We spray vineyards and small plots for growers, and our crews fly their own craft. We need an electric spraying drone that our workshop can build and mend itself.

1. Quantity: 20 a year, all for our own crews.
2. It carries 10 litres (10 kg) of water-based spray. Take-off mass stays under 25 kg, the limit of our licence.
3. Thrust is at least 1.6 times the full weight.
4. It can stay up for 7 minutes at full load. It sprays at least 2 litres a minute over a strip at least 2.5 m wide, from 1 m above the crop.
5. It runs on the packs that we own: 22.2 V, 16 Ah, 183 x 63 x 76 mm, 1.98 kg each. One person changes them without tools.
6. The turning blades stay within a 1.8 m circle. With the propellers off, the craft fits a van bay of 1.0 x 1.0 x 0.8 m.
7. It stands on slopes of up to 20 degrees. Over stubble, only the landing gear may hang lower than 40 mm. It survives a landing with twice its full weight on one side.
8. It takes our canister caps (DIN 61, 60 mm neck, 6 mm pitch) and our anti-drip nozzles (G3/8 socket, 8 mm push-in hose port, 110-015 fan tips).
9. It works at 5 to 40 °C among farm chemicals and is hosed down daily. Leftovers are drained and the suction strainer is cleaned with the tank in place.
10. On the ground, one pull by hand cuts the power to every rotor.
11. Parts cost no more than €4,500 a craft, and tooling no more than €5,000 in all.
12. We have lathes, a mill, a press brake, welding sets, filament and resin printers and a laminating bench. Suppliers nearby cast metals, mould plastics by most methods, cut sheet by laser or water, print nylon, extrude, coat, and make circuit boards.

## Design

**What 25 kg asks of the rotors**

I size everything at the licence limit. Hover takes 25 x 9.81 / 4 = 61 N a rotor, and 1.6 times the weight takes 98 N. The tank, about 11 kg when full, pulls about 200 N at full thrust and 216 N in the hard landing.

**Four rotors, and where the weight hangs**

| Choice | Taken | Alternative | Why it loses |
|---|---|---|---|
| Rotors | four of 22 inch | six of 18 inch, the most that fits the van bay | same swept area (0.98 m²), but half as many drives again to pay for |
| Frame | welded aluminium tube | bonded or clamped carbon tube | lighter, but 24 tube joints would each need a machined clamp |
| Packs | two in series, 44.4 V | two in parallel, 22.2 V | hover current doubles from 90 to 180 A |
| Tank | slung between the skids | on top | 10 kg above the rotors, and leaks run over the electronics |
| Nozzles | under the motors | on a boom | a boom must fold to enter the van |

The price aim decides the first two rows. The cost of four rotors is that the craft falls if one fails. The flight controller therefore holds it inside a fence, under a ceiling 20 m above the plot's lowest ground and below 5 m/s, and stops every rotor once the craft tilts past 60 degrees. If half a second passes before they stop, the three good rotors can bring an empty craft of 14.9 kg to 5 + 3 x 112 / 14.9 x 0.5 = 16.3 m/s. From the ceiling it then falls up to 16.3 / 9.81 x √(16.3² + 2 x 9.81 x 20) = 43 m away. With 5 m flown in that half second and 5 m to stop at the fence, this makes 53 m on level ground. Down a 20 degree slope, the ground 70 m off lies 25 m lower, so the craft falls from 45 m: 16.3 / 9.81 x √(16.3² + 2 x 9.81 x 45) + 10 = 66 m. The fence therefore lies 70 m from people; the crew keep that distance from the craft itself. The half second is to be tested.

The motors stand on a 1,000 mm diagonal. The electronics box is 292 mm square and reaches above blade height, with its corners toward the motors. A blade tip at 279.5 mm radius passes a corner by 15 mm. A 24 inch propeller would strike it.

**Drive, from blade to battery**

With a thrust coefficient of 0.08, a 559 mm propeller gives 0.08 x 1.225 x 80² x 0.559⁴ = 61 N at 4,800 rpm, and 112 N at 6,500.

| Per rotor | Needed | Available |
|---|---|---|
| Hover torque | 1.7 N m | 1.8 rated |
| Peak torque | 3.1 N m | 3.6 |
| Speed | 6,500 rpm | 170 rpm/V x 44.4 V = 7,500 unloaded |

The bought outrunner drives directly, without a reducer. Its lower bearing takes the thrust on a shoulder. The hover margin is thin, so motor temperature needs a test.

Four motors at 65 A draw 260 A, so the main fuse is 300 A. The packs' plugs carry 180 A, or 300 A briefly. Because the packs are in series, pulling either plug stops every rotor.

The pump needs 2.3 L/min x 3 bar = 11.5 W, or 0.04 N m at 3,000 rpm before losses. Its motor is rated at 0.15 N m.

**Arms that ring at hover speed**

Each arm is a 30 x 15 x 1.5 mm tube laid flat, with a brace at radius 302. At the brace weld's outer edge, 113 N x 181 mm / 607 mm³ = 34 MPa, about half of the 65 MPa at which welded 6063-T6 yields. How long the welds last under vibration isn't shown: their fatigue life has to be worked out from strains measured on the first frame.

Vibration is harder. With about 0.7 kg at its tip, the arm beyond the brace would ring at roughly 66 to 76 Hz if the frame held it rigidly; the frame gives, so it rings lower. The rotors turn at about 62 Hz in an empty hover and 80 Hz in a full one. Setting the tube on edge only moves its weak direction sideways, where unbalance also pushes.

So I add damping. Each nozzle hangs on a stem that rocks on two rubber O-rings 28 mm apart. With 620 N/mm a ring (estimated), 2 x 620 x 14² = 243 N m/rad, which, with 1.6 g m² about the pin, puts stem and nozzle near 62 Hz. A pin keeps the stem from dropping. The stem must never be glued in.

**Legs, skids and cradle**

The legs splay by 15.5 degrees to skids 430 mm apart. Twice the full weight on one side puts 245 N on each of two feet. At the brace the leg sees 245 x 92 / 938 = 24 MPa.

The skids are 20 x 20 x 1.5 mm tube, drilled right through under each leg to let water out. Slotted profile would add (181 - 111) mm² x 1,700 mm x 0.0027 g/mm³ = 320 g and bring the craft to 25.2 kg. If a stone holds a skid up midway in the hard landing, the tube sees 245 N x 215 mm / 637 mm³ = 83 MPa, which unwelded 6063-T6 carries, as it yields at about 170 MPa.

Two cross rails and two folded side rails form the cradle. Two slings and two straps hold the tank in shallow grooves, and four M5 bolts release it.

**Liquid kept inside hose**

A weighted strainer draws from a sump. It pulls out through a 16 mm hole in the tank's top, in the 67 mm of room under the hose below the battery tray. A capped G3/8 drain sits below the sump. The 8 mm hose runs inside each stem to the nozzle's own port, so no aluminium is wetted. Push-in fittings join pump, flow meter, tee and arms.

**Pieces and how they are made**

At 20 a year, only the tank earns a mould.

| Pieces | Material | Process and what it asks |
|---|---|---|
| Arms, legs, braces, cross and top rails | 6063-T6 tube | sawn, drilled, welded; straight lengths |
| Skids | 6063-T6 tube, 20 x 20 x 1.5 mm | drilled under the legs; ends bent cold to 300 mm radius |
| Box, lid, plates, side rails, tray, slings, straps, brackets | 5052-H32 sheet, 1.2 to 3 mm | laser, fold; open corners or reliefs |
| Motor plates | 6061-T6, 4 mm | laser, then drilled and countersunk |
| Stems, sockets, sleeves | 6061-T6 | turned |
| Crush blocks in the arm tips | 6061-T6 | sawn, milled |
| Tank | HDPE, 3 mm | rotational moulding; rounded edges |
| Receiver pod, arm plugs, liners | PA12 | nylon powder printing |
| Pads, mats, gaskets | EPDM, silicone, foam | cut from sheet |
| Distribution board | FR4 | etched, populated, coated |

A blow mould would suit the tank too, but would overrun the tooling limit at this volume.

Motors, propellers, controllers, pump, nozzles, fittings, caps, packs and sensors are bought.

**Cables and the closed box**

Phase leads run inside the arms and rise through a closed membrane into the box. The controllers' fins stand through its floor into the open air. The satellite, compass and radio receivers sit in a plastic pod on the lid, outside the metal. A sheet yoke guards the pod's front, and a bracket spreads the aerials.

**Building and mending**

Weld and coat the frame. Bolt on the centre plates and box, then fit motors with their stems, board, tray and pump. Lift the tank in from below, push in the hoses and close the lid. Packs go in next, unplugged, then the propellers, and the plugs are joined last. The arms are welded, so a bent one means cutting and rewelding.

**Check against the brief**

| Need | Verdict |
|---|---|
| 20 a year | met: the tank's is the only mould |
| 10 litres, under 25 kg | not shown: only 0.1 kg is left, by calculation and without the pull cord: with 10 kg of spray the pieces add up to about 24.4 kg, and the cables add about 0.5 kg, which makes 24.9 kg; what the cord adds beyond 0.1 kg must come off elsewhere; weigh the first craft, and fill less if it is over, which would miss the 10 litres |
| Thrust 1.6 times weight | 112 / 61 = 1.8 by calculation, before the packs' voltage sags; to be tested |
| 7 minutes | 80% of 16 Ah at 90 A gives 8.5; to be tested |
| 2 L/min | to be tested: four tips pass 2.3 at about 2.8 bar, not far below the pump's limit of 3.5 |
| 2.5 m strip | fans reach 3.5 m in still air; to be tested in downwash |
| Packs without tools | met: straps and plugs; they slide out rearward, 6 mm under the rail |
| 1.8 m circle; van bay | met: 1,559 mm; 845 x 772 x 685 mm |
| 20 degree slope | met against tipping, which needs a centre of gravity above 618 mm, higher than the box lid; grip on wet ground to be tested |
| Stubble, 40 mm | to be measured with a full tank, whose floor sags: the drain cap is lowest, at 45 mm, which also leaves little room for a hand |
| Hard landing | leg 24 MPa, against about 65 at its weld; whole frame to be drop-tested |
| Caps and nozzles | nozzles met: G3/8 stem ends, 8 mm hose, 110-015 tips; the neck is drawn to 60 mm with 6 mm pitch, but the cap has only 0.3 mm of play all round, so try one on the first moulded tank and correct the mould if it binds |
| Hosing, chemicals, 5 to 40 °C | to be tested; the damping rings soften when hot |
| Drain and strainer in place | met, but draining needs a shallow tray or the craft set on blocks |
| One pull cuts power | missed: either plug cuts the circuit, but the plugs lie between the rear rotors, so a hand is safe there only once the blades stand still; one plug must get a hook-on pull cord that turns below it, to draw it straight down, and runs through a stiff tube that ends behind the blades and comes off by hand for the van and for changing packs; what holds the turn and the tube, clear of the packs' way out, has to be worked out, and the pull is to be tested |
| Cost and tooling | not shown: the parts have to be priced against €4,500 and the tooling against €5,000 before release; served by four drives, stock tube and a single mould |

The weakest point is the arm resonance. It is damped, not removed, and the rings' stiffness is an estimate. Tap the first frame's arms, with motors and nozzles fitted, and time how fast they fall silent. If they ring on, the O-rings' hardness or spacing must change until the stems are in tune with the arms. Change a damaged propeller at once.

I hold back the craft's release for the pull cord, which the model below doesn't have, for a tested cut-off of the rotors, for arms that fall silent and whose welds last, for the weighing and for the costing.

design.py (build123d, millimetres) builds the pieces and their assembly, and ends with product, the parts list, where each made piece names the folder of its shop programs. Its other words: bodies: what moves as one, the first standing still; joins: how the copies of a body hold; joints: a tree, each at 0 in the pose drawn; holds_by: the pair that keeps a setting, or hand, or load; cables: drawn only; order: each copy with the way it comes from, and how far; show: about six seconds of the product at work; comes_out: pulls right out; carries: the load of its use; yearly: how many are made in a year; spec: the ratings, loads, sizes and flows of such a product; lead: screwed in along its way; drives: what moves each axis; tools: tool points with their payload; balances: it walks, flies, swims or balances. Part 1 of 3:

FILE: design.py
"""Spraying quadcopter with a 10 litre tank. Its front, with the filler cap, faces -y; its right side is -x."""
from functools import cache
from math import atan, atan2, cos, degrees, pi, radians, sin, sqrt, tan

from build123d import *


# ---------------------------------------------------------------- axes
MOTOR_R = 500
ROTORS = {  # arm angle, blade angle, sense (1 is anticlockwise from above)
    "front right": (225, 202, 1),
    "front left": (315, 190, -1),
    "rear left": (45, 125, 1),
    "rear right": (135, 258, -1),
}
CLEAR = {3: 3.4, 4: 4.5, 5: 5.5}  # clearance holes, by screw size
CLINCH_HOLE = {3: 4.2, 4: 5.4}
VENT_D, RIVET_HOLE = 3, 4.1

# ---------------------------------------------------------------- frame
TUBE_W, TUBE_H, TUBE_CORNER, TUBE_WALL = 30, 15, 1, 1.5
ARM_Z = 487
ARM_TOP = ARM_Z + TUBE_H
ARM_ROOT, ARM_TIP = 42, 523
ARM_BOLTS = (60, 116)  # radii
SLEEVE_D, SLEEVE_BORE, SLEEVE_HOLE = 10, 6, 10.2
PLATE_SLEEVE_D, PLATE_SLEEVE_HOLE = 8, 8.2
SLEEVE_L = TUBE_H - TUBE_WALL
SKID, SKID_X = 20, 215
SKID_FLAT, SKID_R, SKID_RISE, SKID_TIP = 520, 300, 19, 65
LEG_SPLAY, FOOT_R = 15.5, SKID_X * sqrt(2)
FOOT, FOOT_T, FOOT_VENT = (40, 60), 3, 4  # plate between leg and skid
LEG_L = (ARM_Z - SKID - FOOT_T) / cos(radians(LEG_SPLAY))
HIP_R = FOOT_R - (ARM_Z - SKID) * tan(radians(LEG_SPLAY))
BRACE_R, BRACE_LEAN, BRACE_VENT = 302, 29.5, 40
BRACE_MEET = BRACE_LEAN + LEG_SPLAY
BRACE_L = ((BRACE_R - HIP_R) * cos(radians(LEG_SPLAY)) - TUBE_W / 2) / sin(radians(BRACE_MEET))
TOP_RAIL_L, TOP_RAIL_Y, TOP_RAIL_Z = 208, 102.5, ARM_Z - TUBE_W / 2
CROSS_Y, CROSS_Z = 192.5, 160
CROSS_L = 2 * CROSS_Y - TUBE_H * sqrt(2)
THIN, STRIP, PLATE = 1.2, 1.5, 2  # sheet gauges
BEND_R = 2
SIDE_X, SIDE_Z, SIDE_H, SIDE_FLANGE = 112, 160, 40, 22
SIDE_L = 2 * CROSS_Y - TUBE_H
SIDE_SLOPE = (85, 25)  # run and drop of the top edge at the front
CENTRE_W, CENTRE_L, CENTRE_CORNER, CABLE_HOLE = 228, 182, 8, 76  # the top plate is square

# ---------------------------------------------------------------- arm tip and motor
MOUNT_ROOT, MOUNT_TIP, MOUNT_W, MOUNT_T, MOUNT_CORNER = 417, 526, 38, 4, 6
MOUNT_SCREWS, MOUNT_SINK = (426, 451, 475), 9
MOTOR_Z = ARM_TOP + MOUNT_T
MOTOR_PCD = 30  # motor face: 4 x M4
LEAD_SLOT, LEAD_SLOT_L, LEAD_SLOT_W, LEAD_Y = 474, 22, 7.4, 9.5  # way of the phase leads and their crimped contacts
LINER_WALL, LINER_TOE, PRINT_PLAY = 0.9, 3, 0.3
PLUG_L, ROOT_L, ROOT_LIP = 7.5, 10, 1.5  # plug in the arm's tip and liner in its root
BLOCK = (30, 16, 11.9)  # fills the arm between the motor's screws
MOTOR_D, MOTOR_H = 65, 35
BASE_D, BASE_T, BASE_H, BASE_LIP, SHOULDER_D = 63, 7, 28, 1, 16
BASE_VENT, BASE_SPOKE, VENT_CORNER = (18.5, 29), 6, 3
SHAFT_D, SHAFT_HEAD_D, SHAFT_HEAD_T, SHAFT_TOP, SHAFT_THREAD = 8, 12, 2, 46, 11
PILOT_D = 7.95  # centres the propeller
BEARING_D, BEARING_W, RACE_D, WAVE_T = 19, 6, 11.5, 0.8  # bearings 698, and the wave spring that preloads them
END_WASHER, END_ROOM = (5.3, 11, 2), 12  # washer under the shaft's screw, and the plate's hole under its head
BEARING_Z = (5, BASE_H - BASE_LIP - BEARING_W)
SHAFT_Z = BEARING_Z[0] + 0.6  # short of the lower ring's face, so that the end screw clamps the stack
INNER_SPACER = (8.1, 11, BEARING_Z[1] - BEARING_Z[0] - BEARING_W)  # bore, outside and length
STATOR_D, STATOR_BORE, STATOR_H, STATOR_Z, STATOR_SEAT, TEETH = 57, 24, 16, 10.5, 25.5, 24
MAGNET_T, POLES = 2, 28
RING_BORE, RING_Z, RING_TOP, RING_LINES, RING_LINE = 62, 9.5, 32, (24, 28), 0.6
END_RING_T, END_RING_SPIGOT, END_RING_BORE = 1.5, 1, 59
BELL_Z, BELL_CROWN, BELL_NOSE, BELL_VENT, BELL_SPOKE, BELL_SPOKES = 29.5, 59, 11, (17.5, 28), 5, 6
SEAT_D, SEAT_Z, SEAT_RECESS = 30, 38, 12.2
EDGE = 0.4  # lead-in chamfers

# ---------------------------------------------------------------- propeller, 22 x 10 inch
PROP_PITCH, PROP_HUB, PROP_HUB_H, PROP_PCD = 254, 32, 9, 20  # pitch and hub face (pilot 8, 4 x M3)
PROP_WASHER_D, PROP_CONE = 28, 1.8
BLADE = [  # radius, leading edge, trailing edge, thickness, steepest twist
    (13, 8, -8, 6.5, 0), (30, 12, -10, 6, 9), (55, 22, -19, 5.5, 18), (85, 30, -29, 5, 22), (115, 30, -31, 4.4, 22),
    (155, 25, -27, 3.6, 22), (200, 19, -20, 2.8, 22), (240, 14, -13, 2.2, 22), (266, 11, -9, 1.7, 22), (275, 6, -8, 1.4, 22), (279.5, -2, -7, 1, 22),
]
AEROFOIL = [(0.1, 0.45, -0.22), (0.3, 0.72, -0.28), (0.6, 0.6, -0.12), (0.85, 0.33, -0.04)]  # chord, upper and lower face

# ---------------------------------------------------------------- spray line
SOCKET_D, SOCKET_L, SOCKET_FLANGE, SOCKET_FLANGE_T = 22, 49, 38, 4
SOCKET_BORE, STEM_SEAT, STEM_GRIP, STEM_END_ROOM, SEAT_LEAD_IN = 14, 18, 36, 1, 1.5  # the stem rocks in the socket on two rings
PIN_D, PIN_L, PIN_Z, PIN_HOLE = 3, SOCKET_D, ARM_Z - SOCKET_L + STEM_GRIP / 2, 3.5  # the pin is tight in the socket and free in the stem
ORING_CORD, ORING_ROOT, ORING_GROOVE, ORING_SPAN = 1.5, 15.5, 2, 28  # O-rings 15 x 1.5, whose span tunes the stem to the arm
ORING_Z = [PIN_Z + s * ORING_SPAN / 2 for s in (-1, 1)]
STEM_D, STEM_WALL, NOZZLE_Z = 17.2, 2.6, 322  # pipe DN 10
PIPE_D, PIPE_PITCH, PIPE_L, PIPE_GRIP, STEM_CHAMFER = 16.66, 1.337, 16, 11, 0.9  # thread G3/8 of the nozzle body
STEM_L = ARM_Z - SOCKET_L + STEM_GRIP - STEM_END_ROOM - NOZZLE_Z
INLET_Z, INLET_ANGLE, INLET_SLOPE, INLET_R = 427, 168, 26, 20  # the hose turns down into the stem and runs on inside it
INLET_SLOT, NOZZLE_PORT = (21, 9), 16  # slot in the stem, and depth of the nozzle's push-in port
BARB_GRIP = 1.04  # a barb on the suction side is so many times the hose's bore
NOZZLE_TURNS = (-40, 0, -40, 0)
VALVE_Z, CAP_Z, CAP_H = -29, -45, 22
HOSE_D, HOSE_BORE, HOSE_R = 8, 5, 22
SUCTION_D, SUCTION_BORE = 10, 7
FITTING_D, FITTING_HALF, FITTING_STOP, COLLAR_D, COLLAR_T = 14, 15, 4, 12.5, 3
UNION_R, UNION_Y, UNION_Z = 216, 15, ARM_Z - FITTING_D / 2
UNION_SIDES = (-1, 1, -1, 1)
HOSE_KNEE, TIP_UNION, TIP_RUN, FEED_ARCH = 335, 76, 40, 45
FORK_Y, FORK_Z, FORK_H, FORK_PITCH, FORK_BOLT = 12, 397, 40, 14, 22
OUTLET_X, METER_Y, METER_HALF, TEE_Y, TEE_BOLT, OUTLET_PORT = 42, -82, 22, -5, 10, 2

# ---------------------------------------------------------------- tank and cradle
TANK_Z, TANK_H, TANK_W, TANK_R, TANK_WALL = 60, 224, 220, 58, 3  # 10 litres lie under the filler's lip
TANK_NOSE, TANK_NOSE_Z, TANK_BROW, TANK_CHIN, TANK_TAIL, TANK_HEEL = -125, 106, -72, -84, 104, 84  # centres of its rounded edges
STRAP_Y, STRAP_W, GROOVE_W, GROOVE_DEPTH, GROOVE_RAMP = (-50, 48), 25, 27, 3, 6
STRAP_BOLT_X, STRAP_SPLIT = SIDE_X + 12, SIDE_Z - STRIP
PAD_T, PAD_LEG = 2, 75
NECK_Y, NECK_Z, NECK_RISE = -145, 178, 35
NECK_D, NECK_CORE, NECK_L, NECK_MOUTH, NECK_COLLAR, NECK_ROOT = 60, 56, 20, 44, 84, 37  # neck DIN 61
NECK_PITCH, NECK_TURNS, NECK_START, RIDGE_BASE, RIDGE_CREST = 6, 1.5, 8.8, 3.4, 1.4  # its thread
FILLER_PLAY, FILLER_LAG = 0.3, 2.35  # the cap's thread bears on the underside of the neck's
FILLER_D, FILLER_H, FILLER_RIBS = 69, 21, 12
SEAL_T, SEAL_SET = 2, 1.6  # free and squeezed
DIP_AT, PROBE_AT, TANK_HOLE = (0, -5), (-30, 79), 16
DIP_D, DIP_WALL, DIP_L, DIP_TOP, DIP_GRIP = 8, 1, 42, 18, 13
SUMP, SUMP_FLOOR, SUMP_DEPTH = 50, 34, 3  # under the dip hose
STRAINER_D, STRAINER_L, STRAINER_BARB, STRAINER_Z = 14, 16, 10, TANK_Z - SUMP_DEPTH + TANK_WALL + 1.5  # it passes the grommet's hole
DRAIN_BORE, DRAIN_FLANGE, DRAIN_FLANGE_T, DRAIN_L, DRAIN_CAP_D = 10, 30, 1.5, 7, 22  # drain G3/8
DRAIN_SEAL_T, DRAIN_SEAL_SET = 1.5, 1.2  # free and squeezed
GROMMET_BORE, GROMMET_D = 7.2, 16.6  # squeezed 15% between pipe and tank
KEEPER_X, KEEPER_W, TAB_X, TAB_W, TAB_LIP, KEEPER_BOLT_X = -12, 100, 52, 24, 20, 50

# ---------------------------------------------------------------- pump and batteries
BRACKET_T, BRACKET_R = 3, 4
PUMP_Y, PUMP_Z, CAN_D, CAN_L = -TOP_RAIL_Y - TUBE_H / 2 - BRACKET_T, 384, 56, 64
HEAD_W, HEAD_H, HEAD_L, PORT_Y, PORT_Z = 58, 66, 38, -23, 3
FEET_X, FEET_Y, FEET_Z, FEET_T, FOOT_H = 34, (18, 54), 28, 4, 6
BRACKET_Z = PUMP_Z + FEET_Z + FEET_T + FOOT_H
BRACKET_W, BRACKET_L, BRACKET_BOLT_X, BRACKET_EAR = 88, 63, 35, 18
PACK = (183, 63, 76)
PACK_X, PACK_POLES, PACK_BOSS = (2, 45), 9, (22, 24, 9)  # where their leads leave, 6 under the rear rail
TRAY_HALF, TRAY_FRONT, TRAY_Z, TRAY_FLANGE, TRAY_WALL_H, TRAY_RELIEF = 94, -42, 364, 20, 88, 4
MAT, MAT_CORNER, SLIDE = (176, 56), 5, (66, 84, 0.5)  # the packs have 2 a side between the slide tapes
PACK_Y, PACK_Z = [TRAY_FRONT + PAD_T + (k + 0.5) * PACK[1] for k in range(2)], TRAY_Z + PAD_T
TRAY_REAR = TRAY_FRONT + PAD_T + 2 * PACK[1]
TRAY_SIDE, TRAY_TONGUE, TRAY_NOTCH = TRAY_REAR - 34, 9, (100, 20)  # the sides stop short and the front is notched for the fingers
FLARE_L, FLARE_ANGLE, FLARE_Z = 10, 30, (14, 76)
TRAY_BOLTS = [(x, y) for x in (-105, 105) for y in (-27, 42)]
BELT_X, BELT_W, BELT_T, BELT_SLOT = 73, 20, 1.2, (22, 3)
OUTLET_Z = TRAY_Z - STRIP - FITTING_D / 2

# ---------------------------------------------------------------- box and what it holds
BOX, BOX_H, BOX_Z = 292, 98, ARM_TOP + PLATE
BOX_FLANGE, BOX_GAP, BOX_RELIEF = 16, 0.2, 4.5
FLOOR_Z = BOX_Z + THIN
RIM_Z = BOX_Z + BOX_H - STRIP
GASKET_T, GASKET_SET, GASKET_HOLE = 2.2, 1.5, 7  # free and squeezed: the lid's nuts and the pod's posts stop it
LID_Z = BOX_Z + BOX_H + GASKET_SET
LID_TOP = LID_Z + THIN
LID_SCREWS, LID_SCREW_IN, LID_KEY = (-124, 20, 124), 8, 15  # along each wall; one stands off the pattern, so that the compass goes on one way only
CORNER_SEAL, BREATHER_AT, BREATHER_HOLE = 8, (124, 10), 6
ESC, ESC_AT, ESC_SCREWS, ESC_THREAD = (34, 76, 20), (119, 56), 66, 6
ESC_WINDOW, ESC_FINS, FIN, FIN_PITCH = (26, 56), 12, (24, 1.5, 16), 4.7  # their fins stand through the floor in the open air
ESC_PAD_T, ESC_PAD_SET = 1, 0.85  # free and squeezed
ESC_Z = FLOOR_Z + ESC_PAD_SET
PHASE_PITCH, PHASE_SOCKET, PHASE_PLUG, PHASE_Z = 7.9, 12, 16.6, ESC_Z + 15.5  # Powerpole housings, three in a keyed block
PHASE_D, PHASE_WAYS = 3.4, [(28, 10.3, 1.8), (21, 7, 0), (13, 10.3, -1.8)]  # radius at which each lead rises, and its place in the arm's bore
BOARD, BOARD_T, BOARD_CORNER, POST_R, POST_H, SPACER_H = 116, 3.2, 6, 50, 30, 25
BOARD_Z = BOX_Z + POST_H
BOARD_TOP = BOARD_Z + BOARD_T
XT90, XT90_AT, XT90_PITCH, XT90_HOLE, XT90_L, XT90_PLUG = (22, 11), (45, 22), 10.9, 3.8, 24.5, 11
XT30_AT, XT30_PITCH, XT30_HOLE = (17, -49), 5, 2.7
SUPPLY_AT, SUPPLY_PITCH = (-18, -49), 2.5  # JST XH
TERMINALS, TERMINAL = [(42, 42), (18, 42)], (16, 16, 13)  # plus and minus, M8
TERMINAL_PINS, TERMINAL_PITCH, TERMINAL_HOLE = 5, 2.54, 1.6  # a square of pins
LUG_T, LUG_L, LUG_D = 2, 28, 10
DECK_Z, DECK, DECK_CORNER = BOARD_TOP + SPACER_H, 84, 8
PILOT, DAMPER, DAMPER_AT = (72, 48, 16), (12, 12, 3), (22, 14)  # flight controller
PILOT_Z = DECK_Z + PLATE + DAMPER[2]
PORTS = [(x, y) for x in (-29, 29) for y in (-19, -11.5, -4, 4, 11.5, 19)]
SIGNAL_PLUG, SIGNAL_DEPTH = (7, 5, 7), 4
MAIN, MAIN_X, MAIN_Y, MAIN_POLES, MAIN_BOLTS = (38, 18), (2, 62), 125, 18, 48  # QS10 battery sockets, far from the compass
MAIN_H, MAIN_FLANGE, MAIN_PLUG, MAIN_SEAL_T, MAIN_SEAL_SET = 14, 3, 24, 1, 0.8
PUMP_JACK, SENSOR_JACKS = (-24, -125), [(126, 10), (126, -10)]  # M8 sockets
JACK_D, JACK_H, JACK_THREAD, JACK_NUT, JACK_PLUG = 8, 12, 10, 2.5, 28
FUSE_AT, FUSE, FUSE_FOOT, FUSE_BOLTS, FUSE_POLES = (0, 76), (76, 32, 32), 4, 96, 50.8  # holder of a MEGA fuse, with two M8 studs
CHARGE_AT, CHARGE_L = [(-80, 142, 386), (-58, 116, 330)], 25
POD_AT, POD_WALL, POD_GASKET_W = (-104, 62), 2.4, 3.5
POD_ROWS = [  # height, x from and to, y from and to, corner
    (0, -42, 42, -50, 48, 14), (13, -50, 45, -51, 56, 22), (30, -52, 45, -51, 58, 24), (44, -47, 42, -51, 32, 21), (55, -42, 39, -51, 4, 12),
]
POD_H = POD_ROWS[-1][0]
POD_POSTS, POD_POST_D = [(x, y) for y in (-36, 36) for x in (-20, 30)], 9
POD_HOLE, POD_HOLE_D, AERIAL_HOLES = (0, -13), 14, [(-6, -15), (16, -15)]  # the signal plugs pass its grommet
INSERT_D, INSERT_HOLE = 4, 7
YOKE_X = (POD_POSTS[0][0] + POD_POSTS[1][0]) / 2
GNSS_AT, RECEIVER_AT = (5, 19), (5, -35)
YOKE_W, YOKE_L, YOKE_H, YOKE_FRONT = 72, 28, 36, -54
YOKE_WINDOWS = [(60, 8, -13), (54, 10, -26)]  # width, height, centre
BAR_X, BAR_W, BAR_EAR, BAR_Y = (-82, 54), 44, 23, -42
LAMP_AT, LAMP, LAMP_HOLE, LAMP_HOLE_D = (-20, -129), (44, 30, 9), (-20, -123), 10


# ================================================================ helpers
def half_section(*points):
    """A sketch of (radius, z) points, to be revolved about Z."""
    with BuildSketch(Plane.XZ) as sketch:
        Polygon(*points, align=None)
    return sketch.sketch


def ring_section(bore, outside, z0, z1):
    return half_section((bore / 2, z0), (outside / 2, z0), (outside / 2, z1), (bore / 2, z1))


def tube_section(plane, w, h):
    with BuildSketch(plane) as sketch:
        RectangleRounded(w, h, TUBE_CORNER)
        Rectangle(w - 2 * TUBE_WALL, h - 2 * TUBE_WALL, mode=Mode.SUBTRACT)
    return sketch.sketch


def folded_section(plane, points, t, radii=None):
    """Sheet of thickness t along a centre line, with these inside radii at its corners."""
    with BuildSketch(plane) as sketch:
        with BuildLine():
            FilletPolyline(*points, radius=[r + t / 2 for r in radii or [BEND_R] * (len(points) - 2)])
        trace(line_width=t)
    return sketch.sketch


def vent_windows(radii, spoke, count):
    """Windows between straight spokes, the first centred on +X."""
    with BuildSketch() as sketch:
        Circle(radii[1])
        Circle(radii[0], mode=Mode.SUBTRACT)
        with PolarLocations(sum(radii) / 2, count, start_angle=180 / count):
            Rectangle(radii[1], spoke, mode=Mode.SUBTRACT)
        fillet(sketch.vertices(), VENT_CORNER)
    return sketch.sketch


def mitre(at, angle):
    """The plane of a saw cut through a tube that lies along Z."""
    return Plane((0, 0, at), z_dir=(-sin(radians(angle)), 0, cos(radians(angle))))


def pattern(points):
    """The points repeated at each quarter turn."""
    return [tuple(Vector(*p).rotate(Axis.Z, a))[:2] for a in range(0, 360, 90) for p in points]


def spot(place, *point):
    return (place * Pos(*point)).position


def aimed(origin, direction):
    return Location(Plane(origin, z_dir=direction))


MOTOR_BOLTS = pattern([(MOTOR_PCD / sqrt(8), MOTOR_PCD / sqrt(8))])
SOCKET_BOLTS = [tuple(Vector(*p).rotate(Axis.Z, -INLET_ANGLE))[:2] for p in MOTOR_BOLTS]
PROP_BOLTS = pattern([(PROP_PCD / 2, 0)])
CENTRE_BOLTS = pattern([(r / sqrt(2), r / sqrt(2)) for r in ARM_BOLTS])
LID_BOLTS = [(x + LID_KEY * (k == 1), y) for k, (x, y) in enumerate(pattern([(s, LID_SCREW_IN - BOX / 2) for s in LID_SCREWS]))]
POSTS = pattern([(POST_R, 0)])
CORNERS = [(-1, -1), (1, -1), (1, 1), (-1, 1)]  # the signs of x and y at each arm
ESC_PLACES = [(s * ESC_AT[0], t * ESC_AT[1]) for s, t in CORNERS]
ESC_BOLTS = [(x, y + s * ESC_SCREWS / 2) for x, y in ESC_PLACES for s in (-1, 1)]
XT90_PLACES = [Pos(s * XT90_AT[0], t * XT90_AT[1]) * Rot(0, 0, -90 * s) for s, t in CORNERS]
MAIN_SCREWS = [(x + s * MAIN_BOLTS / 2, MAIN_Y) for x in MAIN_X for s in (-1, 1)]
JACKS = [PUMP_JACK, *SENSOR_JACKS]
FUSE_STUDS = [(FUSE_AT[0] + s * FUSE_BOLTS / 2, FUSE_AT[1]) for s in (-1, 1)]
TIP_BOLTS = [(r, 0) for r in MOUNT_SCREWS] + [(MOTOR_R + x, y) for x, y in MOTOR_BOLTS]
UP = (Align.CENTER, Align.CENTER, Align.MIN)
DOWN = (Align.CENTER, Align.CENTER, Align.MAX)


# ================================================================ frame
def make_arm():
    """X is the radius from the craft's centre; the underside lies at z = 0."""
    with BuildPart() as arm:
        extrude(tube_section(Plane.YZ.offset(ARM_ROOT).shift_origin((ARM_ROOT, 0, TUBE_H / 2)), TUBE_W, TUBE_H), ARM_TIP - ARM_ROOT)
        with Locations((MOTOR_R, 0)), Locations(*MOTOR_BOLTS):
            Hole(CLEAR[4] / 2)
        for size, seat, radii in ((5, SLEEVE_HOLE, ARM_BOLTS), (4, PLATE_SLEEVE_HOLE, MOUNT_SCREWS)):
            with Locations(*[(r, 0, TUBE_H) for r in radii]):
                CounterBoreHole(CLEAR[size] / 2, seat / 2, TUBE_WALL)
        extrude(Pos(0, 0, TUBE_H) * lead_slot(), -TUBE_WALL, mode=Mode.SUBTRACT)
    return arm.part


def make_leg():
    with BuildPart() as leg:
        extrude(tube_section(Plane.XY.offset(-TUBE_W), TUBE_W, TUBE_H), LEG_L + 2 * TUBE_W)
        split(bisect_by=mitre(0, -LEG_SPLAY), keep=Keep.TOP)
        split(bisect_by=mitre(LEG_L, -LEG_SPLAY), keep=Keep.BOTTOM)
    return leg.part


def make_foot_plate():
    """Closes the leg and takes its weld all round; the leg drains through the skid."""
    (w, length), waist = FOOT, SKID / 2
    with BuildPart() as plate:
        with BuildSketch() as outline:
            Polygon(*[(s * x, s * y) for s in (1, -1) for x, y in ((waist, -length / 2), (w / 2, -waist), (w / 2, waist), (waist, length / 2))], align=None)
            fillet(outline.vertices(), 4)
        extrude(amount=FOOT_T)
        Hole(FOOT_VENT / 2)
    return plate.part


def make_brace():
    with BuildPart() as brace:
        extrude(tube_section(Plane.XY.offset(TUBE_W), TUBE_W, TUBE_H), -BRACE_L - 2 * TUBE_W)
        split(bisect_by=mitre(0, BRACE_LEAN), keep=Keep.BOTTOM)
        split(bisect_by=mitre(-BRACE_L, BRACE_MEET - 90), keep=Keep.TOP)
        with Locations(Plane.YZ.offset(-TUBE_W / 2)), Locations((0, -BRACE_VENT)):
            Cylinder(VENT_D / 2, 3 * TUBE_WALL, mode=Mode.SUBTRACT)  # weld vent
    return brace.part


def make_top_rail():
    with BuildPart() as rail:
        extrude(tube_section(Plane.YZ, TUBE_H, TUBE_W), TOP_RAIL_L / 2, both=True)
        with Locations(Plane.XZ.offset(TUBE_H / 2)), GridLocations(2 * BRACKET_BOLT_X, 0, 2, 1):
            CounterBoreHole(CLEAR[5] / 2, SLEEVE_HOLE / 2, TUBE_WALL)
    return rail.part


def make_cross_rail():
    """Its long face, toward -Y, is the outer one."""
    with BuildPart() as rail:
        extrude(tube_section(Plane.YZ, TUBE_H, TUBE_W), CROSS_L / 2 + TUBE_H, both=True)
        for side in (-1, 1):
            split(bisect_by=Plane((side * CROSS_L / 2, 0, 0), z_dir=(side, 1, 0)), keep=Keep.BOTTOM)
        with BuildSketch(Plane.XZ), GridLocations(2 * KEEPER_BOLT_X, 0, 2, 1):
            Circle(RIVET_HOLE / 2)
        extrude(amount=TUBE_H, mode=Mode.SUBTRACT)
    return rail.part


def make_left_side_rail():
    """An angle: the web's inner face at x = 0, the flange outward on z = 0."""
    run, drop = SIDE_SLOPE
    with BuildPart() as rail:
        extrude(folded_section(Plane.XZ, [(SIDE_FLANGE, PLATE / 2), (PLATE / 2, PLATE / 2), (PLATE / 2, SIDE_H)], PLATE), SIDE_L / 2, both=True)
        with BuildSketch(Plane.YZ):
            Polygon((-SIDE_L / 2, SIDE_H - drop), (run - SIDE_L / 2, SIDE_H), (-SIDE_L / 2, SIDE_H), align=None)
        extrude(amount=PLATE, mode=Mode.SUBTRACT)
        with Locations(*[(STRAP_BOLT_X - SIDE_X, y) for y in STRAP_Y]):
            Hole(CLEAR[5] / 2)
    return rail.part


def make_right_side_rail():
    with BuildPart() as rail:
        add(make_left_side_rail())
        mirror(about=Plane.YZ, mode=Mode.REPLACE)
    return rail.part


SKID_KNEE = SKID_R * tan(radians(SKID_RISE / 2))
SKID_END = (0, SKID_FLAT / 2 + SKID_KNEE + (SKID_KNEE + SKID_TIP) * cos(radians(SKID_RISE)), (SKID_KNEE + SKID_TIP) * sin(radians(SKID_RISE)))


def make_skid():
    _, end, rise = SKID_END
    knee = SKID_FLAT / 2 + SKID_KNEE
    with BuildPart() as skid:
        with BuildLine() as path:
            FilletPolyline((0, -end, rise), (0, -knee, 0), (0, knee, 0), SKID_END, radius=SKID_R)
        sweep(tube_section(Plane((0, -end, rise), x_dir=(1, 0, 0), z_dir=(0, end - knee, -rise)), SKID, SKID), path.wire())
        with Locations((0, -SKID_X), (0, SKID_X)):
            Hole(FOOT_VENT / 2)  # right through, under each leg
    return skid.part


def centre_plate(width, holes, d):
    with BuildPart() as plate:
        with BuildSketch():
            RectangleRounded(width, CENTRE_L, CENTRE_CORNER)
        extrude(amount=PLATE)
        with Locations(*CENTRE_BOLTS):
            Hole(CLEAR[5] / 2)
        with Locations(*holes):
            Hole(d / 2)
    return plate.part


def make_top_plate():
    return centre_plate(CENTRE_L, [(0, 0)], CABLE_HOLE)


def make_bottom_plate():
    return centre_plate(CENTRE_W, TRAY_BOLTS, CLINCH_HOLE[4])


def bush(bore, outside, length):
    with BuildPart() as part:
        revolve(ring_section(bore, outside, 0, length), Axis.Z)
    return part.part


def make_crush_sleeve():
    return bush(SLEEVE_BORE, SLEEVE_D, SLEEVE_L)


def make_plate_sleeve():
    return bush(CLEAR[4], PLATE_SLEEVE_D, SLEEVE_L)


ARM_BORE = [size - 2 * (TUBE_WALL + PRINT_PLAY) for size in (TUBE_W, TUBE_H)]


def make_arm_plug():
    """Closes the arm."""
    with BuildPart() as plug:
        with Locations((ARM_TIP, 0, TUBE_H / 2)):
            Box(PLUG_L, *ARM_BORE, align=(Align.MAX, Align.CENTER, Align.CENTER))
            chamfer(plug.edges().group_by(Axis.X)[0], 1)
            Box(MOUNT_TIP - ARM_TIP, TUBE_W, TUBE_H, align=(Align.MIN, Align.CENTER, Align.CENTER))
    return plug.part


def make_crush_block():
    """Bedded in epoxy, it carries the pull of the four motor screws across the tube."""
    with BuildPart() as block:
        Box(*BLOCK, align=UP)
    return block.part


def make_root_liner():
    """Keeps the phase leads off the arm's sawn end, which lies at z = 0."""
    w, h = ARM_BORE
    with BuildPart() as liner:
        Box(w, h, ROOT_L, align=UP)
        chamfer(liner.edges().group_by(Axis.Z)[-1], PRINT_PLAY)
        Box(TUBE_W, TUBE_H - 2 * PRINT_PLAY, ROOT_LIP, align=DOWN)
        Box(w - 2 * LINER_WALL, h - 2 * LINER_WALL, 3 * ROOT_L, mode=Mode.SUBTRACT)
        fillet(liner.faces().sort_by(Axis.Z)[0].inner_wires()[0].edges(), 1)
    return liner.part


def lead_slot(toe=0, inset=0):
    with BuildSketch() as sketch, Locations((LEAD_SLOT - toe / 2, LEAD_Y)):
        SlotOverall(LEAD_SLOT_L + toe - 2 * inset, LEAD_SLOT_W - 2 * inset)
    return sketch.sketch


def make_slot_liner():
    """Keeps the phase leads off the metal. Its toe rests on the arm (z = 0) and the motor shuts it in."""
    with BuildPart() as liner:
        extrude(lead_slot(LINER_TOE, PRINT_PLAY), MOUNT_T - PRINT_PLAY)
        extrude(lead_slot(0, PRINT_PLAY), -TUBE_WALL)
        extrude(lead_slot(0, PRINT_PLAY + LINER_WALL), MOUNT_T, both=True, mode=Mode.SUBTRACT)
    return liner.part


def make_motor_plate():
    with BuildPart() as plate:
        with BuildSketch():
            with Locations(((MOUNT_ROOT + MOUNT_TIP) / 2, 0)):
                RectangleRounded(MOUNT_TIP - MOUNT_ROOT, MOUNT_W, MOUNT_CORNER)
        extrude(amount=MOUNT_T)
        extrude(lead_slot(LINER_TOE), MOUNT_T, mode=Mode.SUBTRACT)
        with Locations((MOTOR_R, 0)):
            Hole(END_ROOM / 2)
        with Locations((MOTOR_R, 0)), Locations(*MOTOR_BOLTS):
            Hole(CLEAR[4] / 2)
        with Locations(*[(r, 0, MOUNT_T) for r in MOUNT_SCREWS]):
            CounterSinkHole(CLEAR[4] / 2, MOUNT_SINK / 2, counter_sink_angle=90)
    return plate.part


# ================================================================ motor, bought whole and balanced: z = 0 is its mounting face
# The lower bearing takes the thrust on the base's shoulder
# Torque passes from the bell to the propeller by four screws. Every screw without a lock nut takes threadlocker.
def make_motor_base():
    low, high, seat = BEARING_Z[0] + BEARING_W, BEARING_Z[1] - WAVE_T, BEARING_D / 2
    with BuildPart() as base:
        revolve(half_section(
            (seat + EDGE, 0), (BASE_D / 2 - 1, 0), (BASE_D / 2, 1), (BASE_D / 2, BASE_T), (STATOR_SEAT / 2, BASE_T), (STATOR_SEAT / 2, STATOR_Z),
            (STATOR_BORE / 2, STATOR_Z), (STATOR_BORE / 2, BASE_H - EDGE), (STATOR_BORE / 2 - EDGE, BASE_H), (seat + EDGE, BASE_H), (seat, BASE_H - EDGE),
            (seat, high), (SHOULDER_D / 2, high), (SHOULDER_D / 2, low), (seat, low), (seat, EDGE)), Axis.Z)
        extrude(vent_windows(BASE_VENT, BASE_SPOKE, len(MOTOR_BOLTS)), BASE_T, mode=Mode.SUBTRACT)
        with Locations(*MOTOR_BOLTS):
            Cylinder(4 / 2, BASE_T, align=UP, mode=Mode.SUBTRACT)  # M4
    return base.part


def make_bell():
    nose, spigot = BEARING_Z[1] + BEARING_W, RING_BORE / 2
    with BuildPart() as bell:
        revolve(half_section(
            (SHAFT_D / 2, nose), (BELL_NOSE / 2, nose), (BELL_NOSE / 2, BELL_Z), (spigot - EDGE, BELL_Z), (spigot, BELL_Z + EDGE), (spigot, RING_TOP),
            (MOTOR_D / 2, RING_TOP), (MOTOR_D / 2, RING_TOP + 1), (BELL_CROWN / 2, MOTOR_H), (SEAT_D / 2, MOTOR_H), (SEAT_D / 2, SEAT_Z),
            (SEAT_RECESS / 2, SEAT_Z), (SEAT_RECESS / 2, SEAT_Z - SHAFT_HEAD_T), (SHAFT_D / 2, SEAT_Z - SHAFT_HEAD_T)), Axis.Z)
        extrude(vent_windows(BELL_VENT, BELL_SPOKE, BELL_SPOKES), SEAT_Z, mode=Mode.SUBTRACT)
        with Locations(*PROP_BOLTS):
            Hole(3 / 2)  # M3
    return bell.part


def make_flux_ring():
    with BuildPart() as ring:
        revolve(ring_section(RING_BORE, MOTOR_D, RING_Z, RING_TOP), Axis.Z)
        for z in RING_LINES:
            revolve(ring_section(MOTOR_D - RING_LINE, MOTOR_D, z, z + RING_LINE), Axis.Z, mode=Mode.SUBTRACT)
    return ring.part


def make_end_ring():
    with BuildPart() as ring:
        revolve(ring_section(END_RING_BORE, MOTOR_D, RING_Z - END_RING_T, RING_Z), Axis.Z)
        revolve(ring_section(END_RING_BORE, RING_BORE, RING_Z, RING_Z + END_RING_SPIGOT), Axis.Z)
    return ring.part


def make_shaft():
    r, head, under, top = SHAFT_D / 2, SHAFT_HEAD_D / 2, SEAT_Z - SHAFT_HEAD_T, SEAT_Z - EDGE
    with BuildPart() as shaft:
        revolve(half_section(
            (0, SHAFT_Z), (r - EDGE, SHAFT_Z), (r, SHAFT_Z + EDGE), (r, under), (head, under), (head, top), (PILOT_D / 2, top),
            (PILOT_D / 2, SHAFT_TOP - EDGE), (PILOT_D / 2 - EDGE, SHAFT_TOP), (0, SHAFT_TOP)), Axis.Z)
        with Locations((0, 0, SHAFT_Z)):
            Cylinder(5 / 2, SHAFT_THREAD, align=UP, mode=Mode.SUBTRACT)  # M5
    return shaft.part


def make_inner_ring():
    return bush(SHAFT_D, RACE_D, BEARING_W)


def make_outer_ring():
    with BuildPart() as ring:
        revolve(ring_section(RACE_D + 0.1, BEARING_D, 0, BEARING_W), Axis.Z)
        for z in (0, BEARING_W - 0.3):
            revolve(ring_section(RACE_D, SHOULDER_D, z, z + 0.3), Axis.Z, mode=Mode.SUBTRACT)
    return ring.part


def make_stator():
    """Yoke, teeth and pole shoes."""
    with BuildPart() as stator:
        with BuildSketch(Plane.XY.offset(STATOR_Z)):
            Circle(STATOR_D / 2)
            Circle(STATOR_D / 2 - 1.2, mode=Mode.SUBTRACT)
            with PolarLocations(STATOR_D / 2, TEETH, start_angle=180 / TEETH):
                Rectangle(4, 1.6, mode=Mode.SUBTRACT)
            with PolarLocations(22, TEETH):
                Rectangle(12, 2.4)
            Circle(17.5)
            Circle(STATOR_BORE / 2, mode=Mode.SUBTRACT)
        extrude(amount=STATOR_H)
    return stator.part


def make_winding():
    """A coil on each tooth, and the ring of their connections underneath."""
    with BuildPart() as winding:
        with Locations((0, 0, STATOR_Z + STATOR_H / 2)), PolarLocations(22.5, TEETH):
            Box(9, 4.4, STATOR_H + 4)
            Box(9, 2.4, STATOR_H, mode=Mode.SUBTRACT)
        revolve(ring_section(40, 52, STATOR_Z - 2.5, STATOR_Z - 1.5), Axis.Z)
    return winding.part


def make_magnets():
    """The poles stand in a toothed spacer ring."""
    with BuildPart() as magnets:
        revolve(ring_section(RING_BORE - 2 * MAGNET_T, RING_BORE, STATOR_Z, STATOR_Z + STATOR_H), Axis.Z)
        with Locations((0, 0, STATOR_Z + 1)), PolarLocations(RING_BORE / 2, POLES):
            Box(3 * MAGNET_T, 1.2, STATOR_H, align=UP, mode=Mode.SUBTRACT)
    return magnets.part


def blade_section(radius, lead, trail, thick, steepest):
    twist = min(degrees(atan(PROP_PITCH / (2 * pi * radius))), steepest)
    chord = lead - trail
    upper = [(lead - s * chord, top * thick) for s, top, _ in AEROFOIL]
    lower = [(lead - s * chord, bottom * thick) for s, _, bottom in AEROFOIL]
    with BuildSketch(Plane((radius, 0, PROP_HUB_H / 2 - 1.5 + radius * tan(radians(PROP_CONE))), x_dir=(0, cos(radians(twist)), sin(radians(twist))), z_dir=(1, 0, 0))) as sketch:
        with BuildLine():
            Spline((trail, 0.3), *reversed(upper), (lead, 0), *lower, (trail, -0.3))
            Line((trail, -0.3), (trail, 0.3))
        make_face()
    return sketch.sketch


@cache
def make_anticlockwise_propeller():
    with BuildPart() as blade:
        loft([blade_section(*row) for row in BLADE])
    with BuildPart() as propeller:
        Cylinder(PROP_HUB / 2, PROP_HUB_H, align=UP)
        with PolarLocations(0, 2):
            add(blade.part)
        Hole(SHAFT_D / 2)
        with Locations(*PROP_BOLTS):
            Hole(CLEAR[3] / 2)
    return propeller.part


def make_clockwise_propeller():
    with BuildPart() as propeller:
        add(make_anticlockwise_propeller())
        mirror(about=Plane.XZ, mode=Mode.REPLACE)
    return propeller.part


def make_propeller_washer():
    with BuildPart() as washer:
        Cylinder(PROP_WASHER_D / 2, PLATE, align=UP)
        Hole(SHAFT_D / 2)
        with Locations(*PROP_BOLTS):
            Hole(CLEAR[3] / 2)
    return washer.part


# ================================================================ stems and nozzles
# Each stem with its nozzle is its arm's tuned damper: it rocks a few hundredths on two rings of lossy rubber, and touches the socket only under a knock.
def make_stem_socket():
    """Hangs from z = 0. Socket and stem stay dry: the liquid keeps inside the hose."""
    seat = STEM_GRIP - SOCKET_L
    with BuildPart() as socket:
        revolve(half_section(
            (SOCKET_BORE / 2, 0), (SOCKET_BORE / 2, seat), (STEM_SEAT / 2, seat), (STEM_SEAT / 2, SEAT_LEAD_IN - SOCKET_L), (STEM_SEAT / 2 + EDGE, -SOCKET_L), (SOCKET_D / 2 - EDGE, -SOCKET_L),
            (SOCKET_D / 2, EDGE - SOCKET_L), (SOCKET_D / 2, -SOCKET_FLANGE_T), (SOCKET_FLANGE / 2, -SOCKET_FLANGE_T), (SOCKET_FLANGE / 2, 0)), Axis.Z)
        with Locations(*SOCKET_BOLTS):
            Hole(CLEAR[4] / 2)
        with Locations(Plane.XZ), Locations((0, PIN_Z - ARM_Z)):
            Hole(PIN_D / 2)
    return socket.part


def make_stem():
    """Stands on its threaded end; the hose enters by the slot on +X."""
    bore, r = STEM_D / 2 - STEM_WALL, STEM_D / 2
    with BuildPart() as stem:
        revolve(half_section((bore, 0), (PIPE_D / 2 - STEM_CHAMFER, 0), (PIPE_D / 2, STEM_CHAMFER), (PIPE_D / 2, PIPE_L), (r, PIPE_L), (r, STEM_L), (bore, STEM_L)), Axis.Z)
        for z in ORING_Z:
            revolve(ring_section(ORING_ROOT, STEM_D, z - NOZZLE_Z - ORING_GROOVE / 2, z - NOZZLE_Z + ORING_GROOVE / 2), Axis.Z, mode=Mode.SUBTRACT)
        with BuildSketch(Plane.YZ), Locations((0, INLET_Z - NOZZLE_Z)):
            SlotOverall(*INLET_SLOT, rotation=90)
        extrude(amount=r, mode=Mode.SUBTRACT)
        with Locations(Plane.XZ), Locations((0, PIN_Z - NOZZLE_Z)):
            Hole(PIN_HOLE / 2)
    return stem.part


def make_damping_ring():
    """Stretched on to the stem, and squeezed between its groove and the socket."""
    with BuildPart() as ring:
        Torus((ORING_ROOT + STEM_SEAT) / 4, ORING_CORD / 2)
    return ring.part


VALVE = Plane((0, 0, VALVE_Z), z_dir=(-1, 0, 0))


def make_nozzle_body():
    """z = 0 is the stem's end. The liquid passes the anti-drip diaphragm in the side boss. Thread sealant keeps it from turning."""
    with BuildPart() as body:
        revolve(half_section((0, -1.5), (PIPE_D / 2, -1.5), (PIPE_D / 2, PIPE_GRIP), (11, PIPE_GRIP), (11, -4), (8.5, -7), (8.5, CAP_Z), (9, CAP_Z), (9, CAP_Z - 13), (0, CAP_Z - 13)), Axis.Z)
        with Locations(VALVE):
            Cylinder(11, 20, align=UP)
        with Locations((12, 0, 4)):
            Box(6, 7, 6)
        Cylinder(HOSE_D / 2, NOZZLE_PORT, align=DOWN, mode=Mode.SUBTRACT)
        with Locations((0, 0, VALVE_Z + 5)):
            Cylinder(3, -VALVE_Z, align=UP, mode=Mode.SUBTRACT)
        with Locations((0, 0, VALVE_Z + 2)):
            Cylinder(3, -CAP_Z, align=DOWN, mode=Mode.SUBTRACT)
        with Locations((0, 0, CAP_Z + 6)):
            Cylinder(5, CAP_H, align=DOWN, mode=Mode.SUBTRACT)
        with Locations(VALVE):
            Cylinder(2, 20, align=UP, mode=Mode.SUBTRACT)
        with Locations(VALVE.offset(19)):
            Cylinder(9, 1, align=UP, mode=Mode.SUBTRACT)
        with Locations(VALVE.shift_origin((0, 0, VALVE_Z + 6.5))):
            Cylinder(2, 20, align=UP, mode=Mode.SUBTRACT)
    return body.part


def make_valve_knob():
    with BuildPart() as knob:
        revolve(half_section((11, 14), (14, 14), (14, 28), (12, 30), (8, 30), (8, 38), (6, 40), (0, 40), (0, 37), (5, 37), (5, 21), (11, 21)), Axis.Z)
        with Locations((0, 0, 21)), PolarLocations(14, 8):
            Box(2, 2.5, 12)
    return knob.part


def make_valve_diaphragm():
    """With its plunger, lifted off the seat by line pressure."""
    with BuildPart() as diaphragm:
        revolve(half_section((0, 20), (11, 20), (11, 21), (4.5, 21), (4.5, 24), (0, 24)), Axis.Z)
    return diaphragm.part


def make_nozzle_cap():
    with BuildPart() as cap:
        revolve(half_section((9, 0), (11.5, 0), (13, -1.5), (13, -13), (12, -14), (11, 2 - CAP_H), (9, -CAP_H), (5, -CAP_H), (5, 4 - CAP_H), (9, 4 - CAP_H)), Axis.Z)
        with BuildSketch(Plane.YZ):
            with GridLocations(27, 0, 2, 1), Locations((0, -CAP_H / 2)):
                RectangleRounded(7, CAP_H - 2, 2.5)
        extrude(amount=2.5, both=True)
    return cap.part


def make_spray_tip():
    """Its fan lies along X, across the line of flight."""
    with BuildPart() as tip:
        revolve(half_section((2.5, 2), (7.5, 2), (7.5, 0), (5, 0), (5, -8), (3.5, -10), (0.5, -10), (0.5, -7), (2.5, -5)), Axis.Z)
        with BuildSketch(Plane.YZ):
            Polygon((-1, -10), (1, -10), (0, -7.5), align=None)
        extrude(amount=5, both=True, mode=Mode.SUBTRACT)
    return tip.part


def strainer(bore, outside, length):
    """A slotted cup, open at z = 0."""
    with BuildPart() as cup:
        revolve(half_section((bore / 2, 0), (outside / 2, 0), (outside / 2, length), (0, length), (0, length - 1), (bore / 2, length - 1)), Axis.Z)
        with Locations((0, 0, length - 2)), PolarLocations(outside / 2, 6):
            Box(outside - bore + 1, 1.5, length / 2, align=DOWN, mode=Mode.SUBTRACT)
    return cup.part


# ================================================================ fittings and hoses
def port_section(half=FITTING_HALF):
    """One end of a push-in fitting."""
    return half_section((0, 0), (5.5, 0), (5.5, half - 10), (FITTING_D / 2, half - 7.5), (FITTING_D / 2, half), (0, half))


def port_bore(half=FITTING_HALF):
    stop = half - FITTING_HALF + FITTING_STOP
    return half_section((0, -1), (HOSE_BORE / 2 - 1, -1), (HOSE_BORE / 2, stop - 1), (HOSE_BORE / 2, stop), (HOSE_D / 2, stop), (HOSE_D / 2, half), (0, half))


def fitting(ports, half=FITTING_HALF, body=None):
    """Push-in ports for 8 mm hose at the given places."""
    with BuildPart() as outside:
        revolve(port_section(half), Axis.Z)
    with BuildPart() as inside:
        revolve(port_bore(half), Axis.Z)
    with BuildPart() as part:
        with Locations(*ports):
            add(outside.part)
        if body:
            add(body)
        with Locations(*ports):
            add(inside.part, mode=Mode.SUBTRACT)
    return part.part


UNION_PORTS = [Location(), Rot(180, 0, 0)]
TEE_PORTS = [Rot(0, -90, 0), Rot(0, 90, 0), Rot(90, 0, 0)]

FORK_PORTS = [Pos(0, 0, FITTING_HALF) * Rot(180, 0, 0), *[Pos(0, s * FORK_PITCH / 2, FORK_H - FITTING_HALF) for s in (1, -1)]]


def make_union():
    return fitting(UNION_PORTS)


def make_tee():
    """With a mounting lug behind it."""
    with BuildPart() as hub:
        Box(12, 12, FITTING_D)
        with Locations((0, TEE_BOLT)):
            Box(8, TEE_BOLT, FITTING_D)
            Hole(3.2 / 2)
    return fitting(TEE_PORTS, body=hub.part)


def make_fork():
    """A Y fitting, with its mounting hole between the branches."""
    with BuildPart() as web:
        with BuildSketch(Plane.YZ):
            Polygon((-5, 8), (5, 8), (13, 20), (13, 30), (-13, 30), (-13, 20), align=None)
        extrude(amount=5.8, both=True)
        with Locations((0, 0, FORK_BOLT), (0, 0, FORK_H - 5)):
            Box(FITTING_D, 7, 7)
    with BuildPart() as fork:
        add(fitting(FORK_PORTS, body=web.part))
        with BuildSketch(Plane.YZ):
            Polygon((-2, 13), (2, 13), (9, 21), (9, 26), (5, 26), (4, 20), (0, 18), (-4, 20), (-5, 26), (-9, 26), (-9, 21), align=None)
        extrude(amount=2, both=True, mode=Mode.SUBTRACT)
        with Locations(Plane.YZ), Locations((0, FORK_BOLT)):
            Hole(3.2 / 2)
    return fork.part


def make_flow_meter():
    with BuildPart() as housing:
        Cylinder(11, 20)
    return fitting(UNION_PORTS, METER_HALF, housing.part)


def make_collar():
    with BuildPart() as collar:
        revolve(ring_section(HOSE_D, COLLAR_D, FITTING_HALF, FITTING_HALF + COLLAR_T), Axis.Z)
    return collar.part


def hose(points, d=HOSE_D, bore=HOSE_BORE, radius=HOSE_R, free=False):
    """Along straight runs with bends; a free hose springs in one arch from its first run to its last."""
    with BuildPart() as part:
        with BuildLine() as path:
            if free:
                Line(*points[:2])
                Bezier(*points[1:-1])
                Line(*points[-2:])
            elif len(points) > 2:
                FilletPolyline(*points, radius=radius)
            else:
                Line(*points)
        with BuildSketch(Plane(points[0], z_dir=Vector(points[1]) - Vector(points[0]))):
            Circle(d / 2)
            Circle(bore / 2, mode=Mode.SUBTRACT)
        sweep(path=path.wire())
    return part.part


INLET_WAY = Vector(1, 0, 0).rotate(Axis.Z, INLET_ANGLE)
TIP_WAY = INLET_WAY * cos(radians(INLET_SLOPE)) + Vector(0, 0, sin(radians(INLET_SLOPE)))
TIP_BEND = Vector(MOTOR_R, 0, INLET_Z)
TIP_CENTRE = TIP_BEND + TIP_WAY * TIP_UNION
FORK_X = TRAY_HALF + STRIP + FITTING_D / 2
PUMP_PORT = Vector(0, PUMP_Y + PORT_Y, PUMP_Z + PORT_Z)
TANK_TOP = TANK_Z + TANK_H


def make_tip_hose():
    return hose([(MOTOR_R, 0, NOZZLE_Z - NOZZLE_PORT), TIP_BEND, TIP_CENTRE - TIP_WAY * FITTING_STOP], radius=INLET_R)


def make_arm_hose(side):
    """From the union at the arm's root, on that side of the brace, to the union at its tip."""
    return hose([(UNION_R + FITTING_STOP, side * UNION_Y, UNION_Z), (HOSE_KNEE, side * UNION_Y, UNION_Z), TIP_CENTRE + TIP_WAY * TIP_RUN, TIP_CENTRE + TIP_WAY * FITTING_STOP])


def make_feed_hose(side):
    """From the right fork to the rear (1) or front (-1) arm."""
    arm, y = Rot(0, 0, 180 - 45 * side), FORK_Y + side * FORK_PITCH / 2
    mouth, top = FITTING_HALF + COLLAR_T, FORK_Z + FORK_H - FITTING_HALF
    return hose([*[(-FORK_X, y, z) for z in (top + FITTING_STOP, top + mouth, UNION_Z)],
                 *[spot(arm, UNION_R - r, side * UNION_Y, UNION_Z) for r in (mouth + FEED_ARCH, mouth, FITTING_STOP)]], free=True)


def make_right_branch_hose():
    return hose([(OUTLET_X - FITTING_STOP, TEE_Y, OUTLET_Z), (0, TEE_Y, OUTLET_Z), (-FORK_X, -34, OUTLET_Z - 8), (-FORK_X, FORK_Y, FORK_Z - 16), (-FORK_X, FORK_Y, FORK_Z + FITTING_HALF - FITTING_STOP)], radius=20)


def make_left_branch_hose():
    return hose([(OUTLET_X + FITTING_STOP, TEE_Y, OUTLET_Z), (FORK_X - 34, TEE_Y, OUTLET_Z), (FORK_X, -FORK_Y, OUTLET_Z - 4), (FORK_X, -FORK_Y, FORK_Z + FITTING_HALF - FITTING_STOP)], radius=20)


METER_STOP = METER_HALF - FITTING_HALF + FITTING_STOP


def make_outlet_hose():
    return hose([(OUTLET_X, PUMP_PORT.Y + OUTLET_PORT + FITTING_STOP, OUTLET_Z), (OUTLET_X, METER_Y - METER_STOP, OUTLET_Z)])


def make_meter_hose():
    return hose([(OUTLET_X, METER_Y + METER_STOP, OUTLET_Z), (OUTLET_X, TEE_Y - FITTING_STOP, OUTLET_Z)])


def make_suction_hose():
    x, y = DIP_AT
    return hose([PUMP_PORT + (-HEAD_W / 2, 0, 0), PUMP_PORT + (-66, 0, 0), (-44, -72, 358), (x - 6, y - 14, 330), (x, y, TANK_TOP + 32), (x, y, TANK_TOP + 4)], SUCTION_D, SUCTION_BORE, 18)


def make_dip_hose():
    """Soft, so that it draws out under the battery tray with its strainer."""
    return hose([(*DIP_AT, TANK_TOP + DIP_TOP - DIP_L + DIP_GRIP), (*DIP_AT, STRAINER_Z + STRAINER_L)], SUCTION_D, SUCTION_BORE)


def make_cable_tie():
    """Round an arm (underside at z = 0) and the union under its edge."""
    with BuildSketch(Plane.YZ) as bundle:
        with Locations((0, TUBE_H / 2)):
            Rectangle(TUBE_W, TUBE_H)
        with Locations((UNION_Y, -FITTING_D / 2)):
            Circle(5.5)
        make_hull()
    with BuildPart() as tie:
        extrude(offset(bundle.sketch, 1.2), 2.3, both=True)
        with Locations((0, TUBE_W / 2 - 2, TUBE_H + 0.5)):
            Box(6, 6, 6, align=UP)
            Box(4.6, 1.2, 12, align=UP)
        extrude(bundle.sketch, 4, both=True, mode=Mode.SUBTRACT)
    return tie.part


# ================================================================ tank: z = 0 is its underside
NECK = Plane((0, NECK_Y, NECK_Z), x_dir=(1, 0, 0), z_dir=(0, -cos(radians(NECK_RISE)), sin(radians(NECK_RISE))))


def neck_thread(root, crest, start):
    """A right-hand ridge between two radii, its foot sunk into the wall that carries it."""
    foot = root + (root - crest) / 4
    with BuildPart() as ridge:
        with BuildLine() as path:
            Helix(NECK_PITCH, NECK_PITCH * NECK_TURNS, root, center=(0, 0, start))
        base, tip = RIDGE_BASE / 2 + (RIDGE_BASE - RIDGE_CREST) / 8, RIDGE_CREST / 2
        sweep(half_section((foot, start - base), (crest, start - tip), (crest, start + tip), (foot, start + base)), path.wire(), is_frenet=True)
    return ridge.part


def tank_body(inset=0):
    """The closed form, inset by a wall's thickness for the room inside."""
    low, high = TANK_R, TANK_H - TANK_R
    floor = GROOVE_W / 2 + inset * tan(atan(GROOVE_DEPTH / GROOVE_RAMP) / 2)
    with BuildPart() as neck:
        revolve(half_section((0, -NECK_ROOT), (NECK_COLLAR / 2 - inset, -NECK_ROOT), (NECK_COLLAR / 2 - inset, -inset), (NECK_CORE / 2 - inset, -inset), (NECK_CORE / 2 - inset, NECK_L - inset), (0, NECK_L - inset)), Axis.Z)
        for which, radius in ((-1, 6 - inset), (0, 2 + inset)):
            fillet(neck.edges().filter_by(GeomType.CIRCLE).filter_by_position(Axis.Z, -inset - 0.1, 0.1 - inset).sort_by(SortBy.RADIUS)[which], radius)
        if not inset:
            add(neck_thread(NECK_CORE / 2, NECK_D / 2, NECK_START))
    with BuildPart() as groove:
        Box(2 * TANK_W, 2 * (floor + GROOVE_RAMP), 2 * TANK_H)
        steps = [(-floor - GROOVE_RAMP, 0), (-floor, GROOVE_DEPTH), (floor, GROOVE_DEPTH), (floor + GROOVE_RAMP, 0)]
        loft([Plane.XZ.offset(y) * waist(inset + depth) for y, depth in steps], ruled=True, mode=Mode.SUBTRACT)
    with BuildPart() as sump:
        shrink = inset * tan(atan(2 * SUMP_DEPTH / (SUMP - SUMP_FLOOR)) / 2)
        revolve(half_section((0, inset - SUMP_DEPTH), (SUMP_FLOOR / 2 - shrink, inset - SUMP_DEPTH), (SUMP / 2 - shrink, inset), (0, inset + SUMP_DEPTH)), Axis.Z)
    with BuildPart() as body:
        with BuildSketch(Plane.YZ):
            Polygon((TANK_CHIN, low), (TANK_HEEL, low), (TANK_TAIL, TANK_NOSE_Z), (TANK_TAIL, high), (TANK_BROW, high), (TANK_NOSE, TANK_NOSE_Z), align=None)
        extrude(amount=TANK_W / 2 - TANK_R, both=True)
        offset(amount=TANK_R - inset)
        with Locations(*[(0, y, TANK_H / 2) for y in STRAP_Y]):
            add(groove.part, mode=Mode.SUBTRACT)
        with Locations(NECK):
            add(neck.part)
        with Locations(DIP_AT):
            add(sump.part)
    return body.part


def waist(inset):
    with BuildSketch() as sketch:
        RectangleRounded(TANK_W - 2 * inset, TANK_H - 2 * inset, TANK_R - inset)
    return sketch.sketch


def make_tank():
    outside, room = tank_body(), tank_body(TANK_WALL)
    with BuildPart() as tank:
        add(outside)
        add(room, mode=Mode.SUBTRACT)
        with Locations(NECK.offset(NECK_L)):
            Cylinder(NECK_MOUTH / 2, 4 * TANK_WALL, mode=Mode.SUBTRACT)
        with Locations((*DIP_AT, TANK_H), (*PROBE_AT, TANK_H)):
            Cylinder(TANK_HOLE / 2, 4 * TANK_WALL, mode=Mode.SUBTRACT)
        with Locations((*DIP_AT, -SUMP_DEPTH)):
            Cylinder(DRAIN_BORE / 2, 4 * TANK_WALL, mode=Mode.SUBTRACT)
    return tank.part


def make_drain_nipple():
    """z = 0 is its mouth; the flange is spin-welded under the sump."""
    with BuildPart() as nipple:
        revolve(ring_section(DRAIN_BORE, PIPE_D, 0, DRAIN_L), Axis.Z)  # G3/8
        revolve(ring_section(DRAIN_BORE, DRAIN_FLANGE, DRAIN_L, DRAIN_L + DRAIN_FLANGE_T), Axis.Z)
    return nipple.part


def make_drain_cap():
    low, top = -DRAIN_SEAL_SET - 1.8, DRAIN_L - 1
    with BuildPart() as cap:
        revolve(half_section((0, low), (DRAIN_CAP_D / 2, low), (DRAIN_CAP_D / 2, top), (PIPE_D / 2, top), (PIPE_D / 2, -DRAIN_SEAL_SET), (0, -DRAIN_SEAL_SET)), Axis.Z)
        with Locations((0, 0, low + 1)), PolarLocations(DRAIN_CAP_D / 2, 6):
            Cylinder(1.5, top - low - 2, align=UP)
    return cap.part


def make_suction_strainer():
    """A weight that keeps the dip hose in the sump and draws through its underside; the mesh is drawn as holes."""
    r, barb, top = STRAINER_D / 2, SUCTION_BORE * BARB_GRIP / 2, STRAINER_L + STRAINER_BARB
    with BuildPart() as foot:
        revolve(half_section((0, 0), (r, 0), (r, STRAINER_L - 2), (SUCTION_D / 2, STRAINER_L), (barb, STRAINER_L), (barb, top), (2.5, top), (2.5, 7), (r - 1, 4), (r - 1, 1), (0, 1)), Axis.Z)
        with PolarLocations(r / 2 + 0.3, 6):
            Cylinder(1.5, 2, mode=Mode.SUBTRACT)
    return foot.part
